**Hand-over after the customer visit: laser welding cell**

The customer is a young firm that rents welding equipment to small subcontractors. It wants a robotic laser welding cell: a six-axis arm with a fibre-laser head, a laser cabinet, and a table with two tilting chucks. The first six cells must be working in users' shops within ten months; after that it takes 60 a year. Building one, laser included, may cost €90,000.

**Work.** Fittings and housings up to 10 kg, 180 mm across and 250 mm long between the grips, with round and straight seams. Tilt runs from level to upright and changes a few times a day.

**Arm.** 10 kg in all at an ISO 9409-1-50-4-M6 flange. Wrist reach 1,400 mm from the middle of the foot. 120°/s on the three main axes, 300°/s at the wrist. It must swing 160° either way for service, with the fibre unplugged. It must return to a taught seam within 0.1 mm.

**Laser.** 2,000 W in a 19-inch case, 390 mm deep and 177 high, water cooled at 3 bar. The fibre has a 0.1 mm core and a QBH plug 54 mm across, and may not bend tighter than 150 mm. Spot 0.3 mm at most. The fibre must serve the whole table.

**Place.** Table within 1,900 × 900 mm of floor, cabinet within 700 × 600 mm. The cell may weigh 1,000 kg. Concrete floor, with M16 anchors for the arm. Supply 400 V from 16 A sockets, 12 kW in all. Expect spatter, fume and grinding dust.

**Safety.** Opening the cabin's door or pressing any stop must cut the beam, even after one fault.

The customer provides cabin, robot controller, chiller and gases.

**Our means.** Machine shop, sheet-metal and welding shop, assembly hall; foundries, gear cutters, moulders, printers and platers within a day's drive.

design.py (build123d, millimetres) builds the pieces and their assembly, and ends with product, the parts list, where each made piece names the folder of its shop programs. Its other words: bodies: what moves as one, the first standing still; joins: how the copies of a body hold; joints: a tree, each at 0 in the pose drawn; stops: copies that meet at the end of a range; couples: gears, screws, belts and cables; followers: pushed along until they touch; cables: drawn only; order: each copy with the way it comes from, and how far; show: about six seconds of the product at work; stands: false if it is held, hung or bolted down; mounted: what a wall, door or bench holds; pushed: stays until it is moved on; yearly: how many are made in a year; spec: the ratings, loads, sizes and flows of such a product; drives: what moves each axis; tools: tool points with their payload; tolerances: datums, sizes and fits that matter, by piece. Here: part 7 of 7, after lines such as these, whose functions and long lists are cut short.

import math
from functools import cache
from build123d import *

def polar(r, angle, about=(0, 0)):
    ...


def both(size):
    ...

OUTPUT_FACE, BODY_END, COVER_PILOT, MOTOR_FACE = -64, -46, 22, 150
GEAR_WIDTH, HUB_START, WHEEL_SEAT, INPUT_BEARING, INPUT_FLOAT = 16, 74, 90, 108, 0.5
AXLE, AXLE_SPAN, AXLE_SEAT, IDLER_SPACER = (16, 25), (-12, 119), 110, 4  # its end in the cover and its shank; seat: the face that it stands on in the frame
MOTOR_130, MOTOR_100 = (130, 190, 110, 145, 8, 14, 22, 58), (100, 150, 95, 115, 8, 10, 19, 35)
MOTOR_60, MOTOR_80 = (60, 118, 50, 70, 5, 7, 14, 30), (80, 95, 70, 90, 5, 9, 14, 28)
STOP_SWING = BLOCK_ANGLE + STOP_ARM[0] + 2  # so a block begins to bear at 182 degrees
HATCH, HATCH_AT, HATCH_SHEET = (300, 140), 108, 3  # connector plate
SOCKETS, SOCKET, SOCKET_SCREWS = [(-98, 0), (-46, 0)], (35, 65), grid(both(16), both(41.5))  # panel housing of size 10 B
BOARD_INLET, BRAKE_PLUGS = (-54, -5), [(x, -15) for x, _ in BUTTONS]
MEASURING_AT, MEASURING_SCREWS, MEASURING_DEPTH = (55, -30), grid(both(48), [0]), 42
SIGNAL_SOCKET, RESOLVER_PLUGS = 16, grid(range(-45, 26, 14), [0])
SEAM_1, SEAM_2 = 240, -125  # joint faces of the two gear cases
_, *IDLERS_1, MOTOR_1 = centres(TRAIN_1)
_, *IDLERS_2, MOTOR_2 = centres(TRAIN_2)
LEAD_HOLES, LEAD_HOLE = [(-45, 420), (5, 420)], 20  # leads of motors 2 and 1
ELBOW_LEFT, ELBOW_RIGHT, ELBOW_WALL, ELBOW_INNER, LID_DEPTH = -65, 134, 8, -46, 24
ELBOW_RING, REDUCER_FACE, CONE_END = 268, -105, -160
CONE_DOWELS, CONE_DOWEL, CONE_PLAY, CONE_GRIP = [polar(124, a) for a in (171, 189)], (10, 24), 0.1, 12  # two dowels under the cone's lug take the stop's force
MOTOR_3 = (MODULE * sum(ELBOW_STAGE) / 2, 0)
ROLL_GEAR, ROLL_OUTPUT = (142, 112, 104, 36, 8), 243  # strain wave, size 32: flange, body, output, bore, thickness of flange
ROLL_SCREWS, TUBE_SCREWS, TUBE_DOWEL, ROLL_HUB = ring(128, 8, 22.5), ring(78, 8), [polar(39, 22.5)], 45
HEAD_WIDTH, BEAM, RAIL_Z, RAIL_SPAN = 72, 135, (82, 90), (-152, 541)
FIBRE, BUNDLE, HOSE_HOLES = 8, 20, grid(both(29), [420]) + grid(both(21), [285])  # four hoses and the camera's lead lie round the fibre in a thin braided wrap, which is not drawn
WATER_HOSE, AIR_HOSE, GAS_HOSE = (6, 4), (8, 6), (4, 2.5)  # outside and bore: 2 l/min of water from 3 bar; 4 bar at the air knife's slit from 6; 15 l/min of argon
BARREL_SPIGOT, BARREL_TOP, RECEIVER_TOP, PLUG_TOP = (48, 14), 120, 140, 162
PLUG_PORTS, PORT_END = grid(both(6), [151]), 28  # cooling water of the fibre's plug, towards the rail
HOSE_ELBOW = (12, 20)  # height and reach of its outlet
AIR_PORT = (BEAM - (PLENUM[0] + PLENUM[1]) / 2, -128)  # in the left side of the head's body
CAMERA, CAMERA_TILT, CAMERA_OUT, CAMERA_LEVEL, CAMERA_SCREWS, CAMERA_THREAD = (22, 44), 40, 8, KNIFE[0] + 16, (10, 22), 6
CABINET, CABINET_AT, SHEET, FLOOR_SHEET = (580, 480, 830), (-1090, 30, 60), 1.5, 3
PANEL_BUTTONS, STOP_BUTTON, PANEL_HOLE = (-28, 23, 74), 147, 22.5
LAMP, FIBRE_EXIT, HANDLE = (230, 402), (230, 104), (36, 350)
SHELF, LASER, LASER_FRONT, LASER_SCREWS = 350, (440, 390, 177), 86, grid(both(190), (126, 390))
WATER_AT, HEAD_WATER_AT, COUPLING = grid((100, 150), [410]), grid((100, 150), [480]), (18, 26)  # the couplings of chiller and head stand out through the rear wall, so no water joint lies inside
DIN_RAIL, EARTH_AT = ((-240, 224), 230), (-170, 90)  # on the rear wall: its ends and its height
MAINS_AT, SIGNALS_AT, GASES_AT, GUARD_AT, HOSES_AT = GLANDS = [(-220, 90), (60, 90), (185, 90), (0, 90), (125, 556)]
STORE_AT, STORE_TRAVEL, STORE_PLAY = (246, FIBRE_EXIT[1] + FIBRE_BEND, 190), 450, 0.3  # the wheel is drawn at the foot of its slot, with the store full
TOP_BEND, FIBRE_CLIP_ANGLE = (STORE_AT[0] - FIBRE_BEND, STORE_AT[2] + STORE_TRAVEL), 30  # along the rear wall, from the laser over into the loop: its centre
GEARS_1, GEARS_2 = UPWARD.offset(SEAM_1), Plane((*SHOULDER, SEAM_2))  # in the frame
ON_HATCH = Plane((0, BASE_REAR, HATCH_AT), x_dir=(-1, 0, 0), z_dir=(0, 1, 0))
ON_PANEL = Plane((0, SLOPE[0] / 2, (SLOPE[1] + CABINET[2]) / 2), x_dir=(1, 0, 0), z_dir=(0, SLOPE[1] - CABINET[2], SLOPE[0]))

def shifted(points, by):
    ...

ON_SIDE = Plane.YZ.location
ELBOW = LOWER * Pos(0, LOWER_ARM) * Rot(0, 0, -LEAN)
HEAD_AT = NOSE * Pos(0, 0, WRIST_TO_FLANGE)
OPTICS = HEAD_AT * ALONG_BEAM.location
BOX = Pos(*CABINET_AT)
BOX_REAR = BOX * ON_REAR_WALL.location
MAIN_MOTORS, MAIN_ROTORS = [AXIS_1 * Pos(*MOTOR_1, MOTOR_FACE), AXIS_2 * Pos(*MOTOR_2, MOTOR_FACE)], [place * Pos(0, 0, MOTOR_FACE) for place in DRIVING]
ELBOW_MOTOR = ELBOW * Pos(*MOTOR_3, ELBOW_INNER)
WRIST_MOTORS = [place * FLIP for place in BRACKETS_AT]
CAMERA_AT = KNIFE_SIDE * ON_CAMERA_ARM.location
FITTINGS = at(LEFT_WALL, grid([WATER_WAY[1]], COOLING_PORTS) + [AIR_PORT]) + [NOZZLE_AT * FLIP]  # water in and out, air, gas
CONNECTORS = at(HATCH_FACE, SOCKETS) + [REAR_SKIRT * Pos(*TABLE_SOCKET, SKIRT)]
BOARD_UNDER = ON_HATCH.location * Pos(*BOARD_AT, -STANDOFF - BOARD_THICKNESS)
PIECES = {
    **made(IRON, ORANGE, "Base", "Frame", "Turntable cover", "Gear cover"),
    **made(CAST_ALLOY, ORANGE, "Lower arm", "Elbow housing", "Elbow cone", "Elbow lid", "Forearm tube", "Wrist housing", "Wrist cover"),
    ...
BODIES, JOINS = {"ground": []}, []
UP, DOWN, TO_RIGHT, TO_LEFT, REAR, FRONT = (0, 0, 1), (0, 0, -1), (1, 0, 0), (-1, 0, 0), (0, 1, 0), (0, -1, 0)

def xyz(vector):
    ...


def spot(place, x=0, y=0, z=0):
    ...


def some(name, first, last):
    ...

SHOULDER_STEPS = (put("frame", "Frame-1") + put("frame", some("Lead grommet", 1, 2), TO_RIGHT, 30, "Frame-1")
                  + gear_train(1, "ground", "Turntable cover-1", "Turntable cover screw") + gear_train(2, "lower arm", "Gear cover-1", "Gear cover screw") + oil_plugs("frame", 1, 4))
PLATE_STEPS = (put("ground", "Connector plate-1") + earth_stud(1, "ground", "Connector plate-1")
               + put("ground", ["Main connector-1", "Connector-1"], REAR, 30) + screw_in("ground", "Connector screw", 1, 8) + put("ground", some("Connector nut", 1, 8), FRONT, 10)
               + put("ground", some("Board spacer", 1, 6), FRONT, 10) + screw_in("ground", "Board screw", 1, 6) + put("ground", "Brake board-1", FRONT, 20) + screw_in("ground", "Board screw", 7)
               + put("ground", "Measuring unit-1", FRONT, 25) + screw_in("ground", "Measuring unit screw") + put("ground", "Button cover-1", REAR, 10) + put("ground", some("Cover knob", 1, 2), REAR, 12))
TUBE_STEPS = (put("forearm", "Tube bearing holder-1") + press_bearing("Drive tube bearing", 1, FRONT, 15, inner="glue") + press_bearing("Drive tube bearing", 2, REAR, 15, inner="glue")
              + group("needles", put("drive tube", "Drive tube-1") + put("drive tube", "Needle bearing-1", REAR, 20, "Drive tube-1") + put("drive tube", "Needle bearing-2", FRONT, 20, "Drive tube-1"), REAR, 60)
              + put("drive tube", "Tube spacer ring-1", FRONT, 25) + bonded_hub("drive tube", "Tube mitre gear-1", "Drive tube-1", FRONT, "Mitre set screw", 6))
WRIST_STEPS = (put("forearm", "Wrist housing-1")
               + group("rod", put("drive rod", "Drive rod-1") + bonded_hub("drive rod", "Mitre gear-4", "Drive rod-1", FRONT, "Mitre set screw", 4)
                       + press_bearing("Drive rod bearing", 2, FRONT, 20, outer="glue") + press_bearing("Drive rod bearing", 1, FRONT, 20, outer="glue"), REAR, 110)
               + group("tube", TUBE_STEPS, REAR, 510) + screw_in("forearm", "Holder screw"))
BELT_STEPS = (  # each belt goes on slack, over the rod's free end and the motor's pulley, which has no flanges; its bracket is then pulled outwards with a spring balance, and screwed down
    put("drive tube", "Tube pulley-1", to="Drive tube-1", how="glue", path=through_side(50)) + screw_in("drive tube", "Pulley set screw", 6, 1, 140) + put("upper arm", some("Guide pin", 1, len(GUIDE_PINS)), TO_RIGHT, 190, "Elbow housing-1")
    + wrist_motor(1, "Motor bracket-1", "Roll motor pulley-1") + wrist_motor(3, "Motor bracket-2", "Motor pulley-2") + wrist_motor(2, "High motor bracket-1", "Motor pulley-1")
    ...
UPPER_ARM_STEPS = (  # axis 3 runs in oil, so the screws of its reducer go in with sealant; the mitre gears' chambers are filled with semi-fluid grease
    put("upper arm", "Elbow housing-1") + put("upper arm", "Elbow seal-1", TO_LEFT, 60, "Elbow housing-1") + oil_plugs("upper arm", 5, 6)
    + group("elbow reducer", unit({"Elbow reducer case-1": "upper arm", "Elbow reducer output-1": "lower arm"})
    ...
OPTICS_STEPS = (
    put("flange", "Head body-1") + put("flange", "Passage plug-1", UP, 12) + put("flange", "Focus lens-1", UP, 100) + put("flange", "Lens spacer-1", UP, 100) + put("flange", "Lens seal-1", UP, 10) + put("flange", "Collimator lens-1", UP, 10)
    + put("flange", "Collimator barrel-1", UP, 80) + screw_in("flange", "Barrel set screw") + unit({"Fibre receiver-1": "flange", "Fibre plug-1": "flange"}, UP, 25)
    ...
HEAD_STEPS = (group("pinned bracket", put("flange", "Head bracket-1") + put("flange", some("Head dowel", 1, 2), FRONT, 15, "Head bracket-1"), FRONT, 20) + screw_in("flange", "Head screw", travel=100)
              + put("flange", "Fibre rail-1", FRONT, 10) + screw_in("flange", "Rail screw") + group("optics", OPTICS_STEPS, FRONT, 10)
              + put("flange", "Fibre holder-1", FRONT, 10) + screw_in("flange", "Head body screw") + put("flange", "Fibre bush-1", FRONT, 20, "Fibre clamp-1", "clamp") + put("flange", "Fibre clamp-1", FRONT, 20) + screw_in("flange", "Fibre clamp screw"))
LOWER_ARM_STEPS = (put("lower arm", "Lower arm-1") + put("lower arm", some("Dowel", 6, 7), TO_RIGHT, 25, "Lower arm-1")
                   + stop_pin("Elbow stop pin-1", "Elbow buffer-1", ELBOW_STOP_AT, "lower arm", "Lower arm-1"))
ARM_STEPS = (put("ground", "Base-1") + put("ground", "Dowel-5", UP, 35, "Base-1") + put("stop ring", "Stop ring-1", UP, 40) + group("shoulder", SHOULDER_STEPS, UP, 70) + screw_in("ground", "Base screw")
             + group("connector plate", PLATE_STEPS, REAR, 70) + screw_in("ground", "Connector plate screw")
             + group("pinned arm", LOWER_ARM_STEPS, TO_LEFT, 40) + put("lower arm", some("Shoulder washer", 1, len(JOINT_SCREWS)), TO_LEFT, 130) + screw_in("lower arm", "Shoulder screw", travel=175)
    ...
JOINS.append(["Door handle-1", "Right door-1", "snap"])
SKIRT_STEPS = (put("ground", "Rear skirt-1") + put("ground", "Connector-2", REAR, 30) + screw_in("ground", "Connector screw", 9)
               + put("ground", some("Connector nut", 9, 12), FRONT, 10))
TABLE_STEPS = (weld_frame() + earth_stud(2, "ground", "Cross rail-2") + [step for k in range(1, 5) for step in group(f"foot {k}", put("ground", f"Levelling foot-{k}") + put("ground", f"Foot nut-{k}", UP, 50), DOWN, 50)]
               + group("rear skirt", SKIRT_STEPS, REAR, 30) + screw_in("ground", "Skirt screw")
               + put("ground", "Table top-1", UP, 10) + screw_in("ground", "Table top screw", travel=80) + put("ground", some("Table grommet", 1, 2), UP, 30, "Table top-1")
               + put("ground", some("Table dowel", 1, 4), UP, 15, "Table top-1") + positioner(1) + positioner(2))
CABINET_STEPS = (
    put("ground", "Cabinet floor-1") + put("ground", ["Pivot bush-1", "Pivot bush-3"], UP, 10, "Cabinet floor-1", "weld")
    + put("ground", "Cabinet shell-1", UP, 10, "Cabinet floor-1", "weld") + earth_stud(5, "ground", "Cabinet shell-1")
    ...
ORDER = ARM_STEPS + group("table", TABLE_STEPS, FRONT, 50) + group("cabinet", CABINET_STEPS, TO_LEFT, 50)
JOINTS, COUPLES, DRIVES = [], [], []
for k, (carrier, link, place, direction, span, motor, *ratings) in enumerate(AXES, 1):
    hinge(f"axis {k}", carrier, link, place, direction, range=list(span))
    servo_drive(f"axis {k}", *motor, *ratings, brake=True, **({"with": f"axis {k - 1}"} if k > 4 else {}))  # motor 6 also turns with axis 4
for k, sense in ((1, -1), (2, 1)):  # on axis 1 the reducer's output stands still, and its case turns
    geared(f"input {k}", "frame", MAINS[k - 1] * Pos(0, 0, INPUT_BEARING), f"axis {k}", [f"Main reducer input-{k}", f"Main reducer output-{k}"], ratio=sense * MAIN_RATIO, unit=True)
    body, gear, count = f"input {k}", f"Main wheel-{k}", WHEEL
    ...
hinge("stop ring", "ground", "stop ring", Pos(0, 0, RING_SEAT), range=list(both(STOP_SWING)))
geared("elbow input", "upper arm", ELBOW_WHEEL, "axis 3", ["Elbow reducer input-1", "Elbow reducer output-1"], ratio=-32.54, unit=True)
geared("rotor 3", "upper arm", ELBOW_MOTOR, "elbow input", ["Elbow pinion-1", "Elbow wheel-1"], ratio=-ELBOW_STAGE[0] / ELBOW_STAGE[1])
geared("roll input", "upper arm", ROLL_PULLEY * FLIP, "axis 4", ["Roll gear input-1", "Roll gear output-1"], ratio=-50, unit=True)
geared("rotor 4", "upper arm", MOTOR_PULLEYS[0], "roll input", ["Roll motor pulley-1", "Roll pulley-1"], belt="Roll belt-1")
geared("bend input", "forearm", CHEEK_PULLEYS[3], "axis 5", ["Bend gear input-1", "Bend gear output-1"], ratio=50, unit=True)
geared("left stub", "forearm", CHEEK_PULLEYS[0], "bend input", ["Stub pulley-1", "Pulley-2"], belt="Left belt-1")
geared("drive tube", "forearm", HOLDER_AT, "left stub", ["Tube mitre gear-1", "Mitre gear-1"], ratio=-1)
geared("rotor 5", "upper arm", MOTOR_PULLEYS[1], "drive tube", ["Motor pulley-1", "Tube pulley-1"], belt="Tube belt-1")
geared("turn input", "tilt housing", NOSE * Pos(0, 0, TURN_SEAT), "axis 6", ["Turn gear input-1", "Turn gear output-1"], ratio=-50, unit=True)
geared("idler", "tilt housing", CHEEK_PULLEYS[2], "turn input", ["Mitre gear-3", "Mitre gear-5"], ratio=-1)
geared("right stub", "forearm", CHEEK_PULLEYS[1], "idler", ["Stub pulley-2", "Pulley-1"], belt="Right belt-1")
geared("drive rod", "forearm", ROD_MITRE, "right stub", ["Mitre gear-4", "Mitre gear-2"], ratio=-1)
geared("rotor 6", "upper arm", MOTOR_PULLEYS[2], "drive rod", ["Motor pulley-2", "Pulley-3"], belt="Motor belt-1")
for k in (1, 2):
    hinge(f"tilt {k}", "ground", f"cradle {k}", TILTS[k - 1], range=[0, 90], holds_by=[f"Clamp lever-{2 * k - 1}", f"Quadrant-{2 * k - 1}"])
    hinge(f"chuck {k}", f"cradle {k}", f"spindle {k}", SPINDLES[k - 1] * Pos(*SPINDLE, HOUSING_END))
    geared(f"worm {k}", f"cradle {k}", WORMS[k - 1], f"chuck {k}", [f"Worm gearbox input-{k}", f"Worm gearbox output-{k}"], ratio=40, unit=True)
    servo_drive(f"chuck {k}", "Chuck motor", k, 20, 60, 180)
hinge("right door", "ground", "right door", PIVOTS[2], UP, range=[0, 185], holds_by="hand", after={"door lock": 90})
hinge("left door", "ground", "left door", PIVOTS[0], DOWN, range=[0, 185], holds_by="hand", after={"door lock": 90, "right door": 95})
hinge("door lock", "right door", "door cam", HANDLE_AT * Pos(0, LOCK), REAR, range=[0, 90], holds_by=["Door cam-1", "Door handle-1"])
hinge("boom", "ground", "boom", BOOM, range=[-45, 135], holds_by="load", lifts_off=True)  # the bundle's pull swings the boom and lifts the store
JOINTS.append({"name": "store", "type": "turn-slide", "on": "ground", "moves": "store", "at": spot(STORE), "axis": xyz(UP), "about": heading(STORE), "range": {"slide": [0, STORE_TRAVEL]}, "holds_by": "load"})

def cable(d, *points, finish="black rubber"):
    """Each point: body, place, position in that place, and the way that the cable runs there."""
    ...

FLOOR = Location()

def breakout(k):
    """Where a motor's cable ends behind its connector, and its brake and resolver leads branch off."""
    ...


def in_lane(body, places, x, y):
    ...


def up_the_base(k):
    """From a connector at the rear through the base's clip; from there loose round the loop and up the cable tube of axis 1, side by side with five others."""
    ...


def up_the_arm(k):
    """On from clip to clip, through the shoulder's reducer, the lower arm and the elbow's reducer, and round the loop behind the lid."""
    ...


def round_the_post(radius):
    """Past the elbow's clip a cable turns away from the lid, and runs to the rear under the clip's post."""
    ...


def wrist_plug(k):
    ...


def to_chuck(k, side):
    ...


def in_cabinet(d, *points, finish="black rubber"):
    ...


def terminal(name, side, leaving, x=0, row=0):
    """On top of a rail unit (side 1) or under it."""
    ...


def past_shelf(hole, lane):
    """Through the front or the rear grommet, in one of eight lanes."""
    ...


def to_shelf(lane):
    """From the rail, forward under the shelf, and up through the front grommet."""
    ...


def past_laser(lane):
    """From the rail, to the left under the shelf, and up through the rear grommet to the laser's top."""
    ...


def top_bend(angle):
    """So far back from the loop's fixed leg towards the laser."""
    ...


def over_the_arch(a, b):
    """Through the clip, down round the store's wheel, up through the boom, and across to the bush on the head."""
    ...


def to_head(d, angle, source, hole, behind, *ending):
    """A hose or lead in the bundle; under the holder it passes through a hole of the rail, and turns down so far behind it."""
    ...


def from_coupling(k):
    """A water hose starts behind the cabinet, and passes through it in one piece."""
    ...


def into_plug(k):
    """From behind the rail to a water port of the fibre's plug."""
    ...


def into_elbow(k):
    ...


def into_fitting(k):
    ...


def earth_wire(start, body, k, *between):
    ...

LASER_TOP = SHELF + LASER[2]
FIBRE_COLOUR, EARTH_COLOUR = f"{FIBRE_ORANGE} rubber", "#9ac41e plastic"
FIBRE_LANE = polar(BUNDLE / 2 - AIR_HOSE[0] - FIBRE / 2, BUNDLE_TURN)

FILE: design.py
# Supply rails:
#   400 V three-phase with neutral, from a 16 A plug: gland, main breaker, contactor, laser source (6 kW, 9 A).
#   Earth goes to its own stud on the rear wall, on to both doors, and through the earth terminal to laser source and power supply. Base and table are earthed from their connectors.
#   24 V 10 A: power supply behind the breaker; it feeds PLC, safety relay, the contactor's coil, buttons, lamp, gas valves and seam camera.
#   Robot controller, in a cabinet of its own: 400 V drives, 24 V 6 A for the brakes, and the serial line of the resolvers.
# Each motor has one robot cable for a torsion of 360 degrees a metre, with three phases, earth, a brake pair and a screened resolver lead; it is broken out behind the connector plate, and its earth goes to the stud there.
#   Motors 1 and 2 (20 A peak): the six 40 A poles of the main connector. Three of its 10 A poles bring 24 V, 0 V and the release line to the brake board.
#   Motors 3 (14 A) and 4 to 6 (8 A): twelve 16 A poles of connector 1.
#   Brake pairs: the six plugs of the brake board, whose covered buttons free one brake by hand.
#   Resolver leads: the six sockets of the measuring unit, whose own socket takes the controller's signal cable and 24 V.
# The chuck motors (8 A peak) and their encoders are outer axes of that controller, at connector 2.
# The safety relay has two inputs of two channels each: the stop button, in series with the robot's own stop buttons, and the switch on the cabin's door, whose lead has a gland of its own.
#   Either one drops the contactor, and opens the laser's interlock and the robot controller's stop circuit. The PLC only reads the relay's state.
#   The relay closes again only when both inputs are closed, the contactor's mirror contact shows that it has opened, and the third button is pressed and let go.
# The fibre's safety loop runs through the receiver's contacts, so the source fires only while the plug is locked in.
# Water from a chiller takes 4 kW out of the laser source, whose second circuit cools the fibre's plug and then the head. Argon and air pass the gas valves.
# Robot controller, chiller, gas supply and the light-tight cabin stand apart from the cell and are left out.
CABLES = [
    cable(FIBRE, *in_lane("ground", [top_bend(180) * Pos(0, 0, LASER_TOP - TOP_BEND[1]), top_bend(180), top_bend(135)], *FIBRE_LANE), *over_the_arch(*FIBRE_LANE),
          ("flange", OPTICS, (0, 0, PLUG_TOP - 3), DOWN), finish=FIBRE_COLOUR),
    to_head(WATER_HOSE[0], 56, from_coupling(0), HOSE_HOLES[2], 20, (HEAD_AT, (PLUG_PORTS[0][0], PLUG_PORTS[0][1] + 20, RAIL_Z[0] - 22), FRONT), *into_plug(0)),
    cable(WATER_HOSE[0], *(("flange", place, position, [-value for value in way]) for place, position, way in into_plug(1)[::-1]),
          *(("flange", HEAD_AT, point, FRONT) for point in ((PLUG_PORTS[1][0], PLUG_PORTS[1][1] - 20, RAIL_Z[0] - 22), (-44, 45, 63), (-47, 3, 63))), *(("flange", *point) for point in into_elbow(0)), finish="grey plastic"),
    to_head(WATER_HOSE[0], -56, from_coupling(1), HOSE_HOLES[0], 20, (HEAD_AT, (-44, 60, 54), FRONT), (HEAD_AT, (-47, -12, 54), FRONT), *into_elbow(1)),
    to_head(AIR_HOSE[0], 0, [terminal("Gas valves", 1, True, -12), (BOX, (168, 400, SHELF - 40), (-0.2, -1, 0)), *past_laser(5)], HOSE_HOLES[1], 26,
            (HEAD_AT, (44, 60, 54), FRONT), (HEAD_AT, (44, -60, 54), FRONT), (HEAD_AT, (-12, AIR_PORT[1], 54), TO_LEFT), *into_elbow(2)),
    to_head(GAS_HOSE[0], 101, [terminal("Gas valves", 1, True, 12), *past_laser(6)], polar(2.2, 180, HOSE_HOLES[3]), 13,
            (HEAD_AT, (41, 60, 72), FRONT), (HEAD_AT, (41, -80, 85), (0, -1, 0.4)), (HEAD_AT, (41, -120, 135), UP), (HEAD_AT, (76, -164, 181), FRONT), *into_fitting(3)),
    to_head(4, 141, [terminal("Controller", 1, True, 30), *past_laser(7)], polar(2.2, 0, HOSE_HOLES[3]), 13,
            (HEAD_AT, (46, 60, 72), FRONT), (HEAD_AT, (58, -60, 95), (0.3, -1, 0.3)), (CAMERA_AT, (CAMERA[1] + 20, 12, CAMERA[0] / 2), (-1, -1, 0)), (CAMERA_AT, (CAMERA[1], 0, CAMERA[0] / 2), TO_LEFT)),
    cable(12, *up_the_base(0), ("frame", ON_SIDE, (*LEAD_HOLES[1], 100), UP), ("frame", ON_SIDE, (*LEAD_HOLES[1], 215), UP), ("frame", FLOOR, (190, 150, 430), (-0.6, 1, 0.2)),
          ("frame", MAIN_MOTORS[0], (36, 45, MOTOR_130[1] + 32), TO_LEFT)),
    cable(12, *up_the_base(1), ("frame", ON_SIDE, (*LEAD_HOLES[0], 100), UP), ("frame", ON_SIDE, (*LEAD_HOLES[0], 215), UP), ("frame", MAIN_MOTORS[1], (36, 45, MOTOR_130[1] + 32), TO_LEFT)),
    cable(10, *up_the_arm(2), ("upper arm", ELBOW, (-20, 38, 122), TO_RIGHT), ("upper arm", ELBOW_MOTOR, (-12, MOTOR_100[0] / 2 - 10, MOTOR_100[1] + 7), TO_RIGHT)),
    cable(7, *up_the_arm(3), ("upper arm", ELBOW, (-52, 52, 126), (0.7, 0.7, -0.3)), ("upper arm", ELBOW, (-9, 58, 60), (0, -0.2, -1)), wrist_plug(0)),
    cable(7, *up_the_arm(4), *round_the_post(33), ("upper arm", ELBOW, (12, -59, 66), FRONT), ("upper arm", WRIST_MOTORS[1], (0, MOTOR_60[0] / 2 - 16, MOTOR_60[1] + 7), REAR)),
    cable(7, *up_the_arm(5), *round_the_post(25), ("upper arm", ELBOW, (30, -66, 62), (0.2, -1, -0.5)), wrist_plug(2)),
    in_cabinet(5, (ON_HATCH.location, (SOCKETS[0][0], 27, HATCH_SHEET - 16), DOWN), (BOARD_UNDER, (*BOARD_INLET, 0), UP)),
    *[in_cabinet(3, (BOARD_UNDER, (*plug, 0), DOWN), (ON_HATCH.location, breakout(k), UP)) for k, plug in enumerate(BRAKE_PLUGS)],
    *[in_cabinet(4, (ON_HATCH.location, (*plug, -MEASURING_DEPTH - 10), DOWN), (ON_HATCH.location, breakout(k), UP)) for k, plug in enumerate(shifted(RESOLVER_PLUGS, MEASURING_AT))],
    to_chuck(1, -1), to_chuck(2, 1),
    in_cabinet(12, (BOX_REAR, (*MAINS_AT, -60), UP), (BOX_REAR, (*MAINS_AT, 5), UP), terminal("Main breaker", -1, False)),
    earth_wire((BOX_REAR, (*MAINS_AT, 30), TO_RIGHT), "ground", 4),
    earth_wire(terminal("Earth terminal", -1, True, -3), "ground", 4, (BOX_REAR, (-50, 135, 40), (-1, -0.8, 0))),
    in_cabinet(4, terminal("Earth terminal", -1, True, 3), (BOX_REAR, (-45, 140, 70), TO_LEFT), terminal("Power supply", -1, False, -24), finish=EARTH_COLOUR),
    in_cabinet(4, terminal("Earth terminal", 1, True), (BOX, (-100, 345, SHELF - 25), (-1, -0.5, 0)), *to_shelf(3), (BOX, (-LASER[0] / 2, 130, SHELF + 150), TO_RIGHT), finish=EARTH_COLOUR),
    *[earth_wire((socket_at, (12, -27, -16), DOWN), "ground", k) for k, socket_at in zip((0, 0, 1), CONNECTORS)],
    *[earth_wire((BOX_REAR, (*EARTH_AT, 12), UP), body, k, (BOX, (x, 130, 40), FRONT)) for k, body, x in ((2, "left door", -240), (3, "right door", 190))],
    *[in_cabinet(4, (BOX_REAR, (SIGNALS_AT[0] + x, SIGNALS_AT[1], -60), UP), (BOX_REAR, (SIGNALS_AT[0] + x, SIGNALS_AT[1], 10), UP), terminal(name, -1, False, 8)) for x, name in ((-3, "Safety relay"), (3, "Controller"))],  # to the robot controller
    *[in_cabinet(hose[0], (BOX_REAR, (GASES_AT[0] + x, GASES_AT[1], -60), UP), (BOX_REAR, (GASES_AT[0] + x, GASES_AT[1], 10), UP), terminal("Gas valves", -1, False, port), finish="blue plastic") for hose, x, port in ((AIR_HOSE, -2.2, -12), (GAS_HOSE, 4.2, 12))],
    in_cabinet(7, (BOX_REAR, (*GUARD_AT, -60), UP), (BOX_REAR, (*GUARD_AT, 10), UP), terminal("Safety relay", -1, False, 0, 1), finish="yellow plastic"),  # from the switch on the cabin's door
    in_cabinet(4, terminal("Safety relay", 1, True, -5, 1), (BOX_REAR, (-70, DIN_RAIL[1] + 100, 80), TO_LEFT), terminal("Contactor", 1, False, 14, 1)),  # feedback from the mirror contact
    in_cabinet(4, terminal("Safety relay", 1, True, 0, 1), terminal("Controller", 1, False, -45, 1)),  # tells the PLC its state
    in_cabinet(4, terminal("Controller", 1, True, 45), terminal("Gas valves", 1, False)),
    *[in_cabinet(4, terminal(name, 1, True, x), (BOX, (-100, 330, SHELF - 25), (-1, -0.5, 0)), *to_shelf(lane), (BOX, (-LASER[0] / 2, 100, SHELF + z), TO_RIGHT))
      for name, x, lane, z in (("Safety relay", 0, 4, 120), ("Controller", -45, 6, 140))],  # the laser's interlock and control
    in_cabinet(6, terminal("Main breaker", 1, True, 10), terminal("Contactor", 1, False)),
    in_cabinet(4, terminal("Main breaker", 1, True, -10), terminal("Power supply", 1, False)),
    in_cabinet(10, terminal("Contactor", -1, True), (BOX_REAR, (-110, 150, 120), UP), (BOX, (-100, 300, SHELF - 60), (-1, -0.6, 0.2)), past_shelf(0, 1), (BOX, (-LASER[0] / 2, 160, SHELF + 90), TO_RIGHT)),
    in_cabinet(4, terminal("Power supply", -1, True, 10), terminal("Safety relay", -1, False)),
    in_cabinet(4, terminal("Power supply", -1, True, -10), terminal("Controller", -1, False)),
    in_cabinet(4, terminal("Safety relay", 1, True, -5), (BOX_REAR, (-70, DIN_RAIL[1] + 100, 70), TO_LEFT), terminal("Contactor", 1, False, 14)),
    in_cabinet(4, terminal("Safety relay", 1, True, 5), *past_laser(4), (BOX, (STOP_BUTTON - 60, 180, 690), (1, -0.8, 0.3)), (BOX * ON_PANEL.location, (STOP_BUTTON, 0, -36), UP)),
    *[in_cabinet(4, start, *past_laser(k + 1), (BOX, (PANEL_BUTTONS[k] - 60, 180, 690), (1, -0.8, 0.3)), (BOX * ON_PANEL.location, (PANEL_BUTTONS[k], 0, -36), UP))
      for k, start in enumerate((terminal("Controller", 1, True, -30), terminal("Controller", 1, True, -20), terminal("Safety relay", 1, True, 5, 2)))],  # start, hold, reset
    in_cabinet(4, terminal("Controller", 1, True, 10), *past_laser(0), (BOX, (LAMP[0] - 30, LAMP[1], CABINET[2] - 38), TO_RIGHT), (BOX, (*LAMP, CABINET[2] - 8), UP)),
    *[in_cabinet(12, (BOX_REAR, (x, z, -70), UP), (BOX, (x, LASER_FRONT + LASER[1] + COUPLING[1], z), FRONT), finish="blue plastic") for x, z in WATER_AT],
]


def located(on, bores, zone):
    """Bores whose places matter: centre and level of each."""
    return [{"at": xyz(on.from_local_coords((*centre, level))), "size": "H7", "position": zone, "ra": 1.6} for centre, level in bores]


def case_seats(on, idlers, motor):
    """The teeth allow their centres to close by 0.14 before they bind."""
    return located(on, [((0, 0), INPUT_BEARING + 6), (motor, MOTOR_FACE - 3)], 0.08) + located(on, [(centre, AXLE_SEAT + 5) for centre in idlers], 0.05)


def cover_tolerances(idlers):
    return {"general": "ISO 2768-mK", "datums": [[0, 110, 0], [0, 0, -10]], "features": located(Plane.XY, [((0, 0), -6)], 0.05) + located(Plane.XY, [(centre, -6) for centre in idlers], 0.04)}


TOLERANCES = {
    "Frame": {"general": "ISO 2768-mK", "datums": [[0, SEAM_1, 215], [0, SEAM_1 + INPUT_BEARING + 6, 0]], "features": case_seats(GEARS_1, IDLERS_1, MOTOR_1) + case_seats(GEARS_2, IDLERS_2, MOTOR_2)},
    "Turntable cover": cover_tolerances(IDLERS_1),
    "Gear cover": cover_tolerances(IDLERS_2),
    "Elbow housing": {"general": "ISO 2768-mK", "datums": [[0, 110, REDUCER_FACE], [0, 0, REDUCER_FACE + 8]],
                      "features": located(Plane.XY, [((0, 0), REDUCER_FACE + 8), (MOTOR_3, ELBOW_INNER - 2)], 0.05) + located(Plane.XY, [(centre, REDUCER_FACE + 6) for centre in CONE_DOWELS], 0.04)},
    "Elbow cone": {"general": "ISO 2768-mK", "datums": [[125, 0, REDUCER_FACE], [*CONE_DOWELS[0], REDUCER_FACE - 6]], "features": located(Plane.XY, [(centre, REDUCER_FACE - 6) for centre in CONE_DOWELS], 0.04)},
    "Forearm tube": {"general": "ISO 2768-mK", "datums": [[0, 25, ROLL_OUTPUT], [0, 0, ROLL_OUTPUT - 1]],
                     "features": located(Plane.XY, [((0, 0), ROLL_OUTPUT - 1), (TUBE_DOWEL[0], ROLL_OUTPUT + 4)], 0.04)},
    "together": [  # these are lined up and screwed down; then their dowel holes are reamed through both pieces, which stay a pair
        ["Frame", "Turntable cover"], ["Frame", "Gear cover"],  # on mandrels through the seats of reducer and input bearing, and of the last axle
        ["Elbow housing", "Tube support"],  # on a mandrel in the roll gear's seat
        ["Angle foot", "Quadrant"], ["Angle foot", "Table top"]],  # on their shims, with a test bar in both chucks
}

product = {
    "name": "Robotic laser welding cell",
    "yearly": 60,
    "pieces": PIECES,
    "bodies": BODIES,
    "joins": JOINS,
    "joints": JOINTS,
    "couples": COUPLES,
    "drives": DRIVES,
    "stops": [{"joint": f"tilt {k}", "at": 90, "between": [f"Cradle-{k}", f"Tie rod-{k}"]} for k in (1, 2)]
    + [{"joint": f"tilt {k}", "at": 0, "between": [f"Cradle-{k}", f"Level pin-{2 * k}"]} for k in (1, 2)]
    + [{"joint": "stop ring", "at": angle, "between": ["Stop ring-1", "Base-1"]} for angle in both(STOP_SWING)]
    + [{"joint": "store.slide", "at": end, "between": ["Store pin-1", "Store wall-1"]} for end in (0, STORE_TRAVEL)],
    "followers": [{"joint": "stop ring", "between": ["Stop ring-1", *some("Turntable buffer", 1, 2)], "pushed": True}],
    "tools": [{"on": "Tool flange-1", "at": spot(HEAD_AT), "payload_kg": 10}],
    "cables": CABLES,
    "tolerances": TOLERANCES,
    "order": ORDER,
    "show": [
        {"move": {"axis 1": 0.1, "axis 2": 4, "axis 3": 35.3, "axis 4": 0.6, "axis 5": -39.3, "axis 6": -10.5, "boom": 6, "store.slide": 50}, "seconds": 1.3},
        {"light": True, "seconds": 0.2},
        {"move": {"chuck 1": 360, "chuck 2": -360}, "seconds": 2, "steady": True},
        {"move": {"axis 1": 8.7, "axis 2": 4.7, "axis 3": 34.4, "axis 4": 13.2, "axis 5": -39.8, "axis 6": -20.3, "boom": 10, "store.slide": 88}, "seconds": 1, "steady": True},
        {"move": {"axis 1": 0, "axis 2": -12, "axis 3": 0, "axis 4": 0, "axis 5": 10, "axis 6": 0, "boom": 4, "store.slide": 0}, "seconds": 1},
        {"move": {"axis 2": 0, "axis 5": 0, "boom": 0, "tilt 1": 90}, "seconds": 1},
    ],
    "stands": False,
    "mounted": ["Base-1"] + some("Levelling foot", 1, 4) + some("Castor fork", 1, 4),  # base and table are bolted down; the cabinet only stands on the feet of its castors
    "spec": {
        "grams": 800000,
        "volts": 400, "watts": 12000,  # half for the laser, half for the robot controller, which has a supply of its own
        "flows": [{"of": "water", "bar": 3, "in": spot(FITTINGS[0], -6, 0, HOSE_ELBOW[0]), "out": spot(FITTINGS[1], -6, 0, HOSE_ELBOW[0]), "bore": WATER_HOSE[1]}],
    },
}
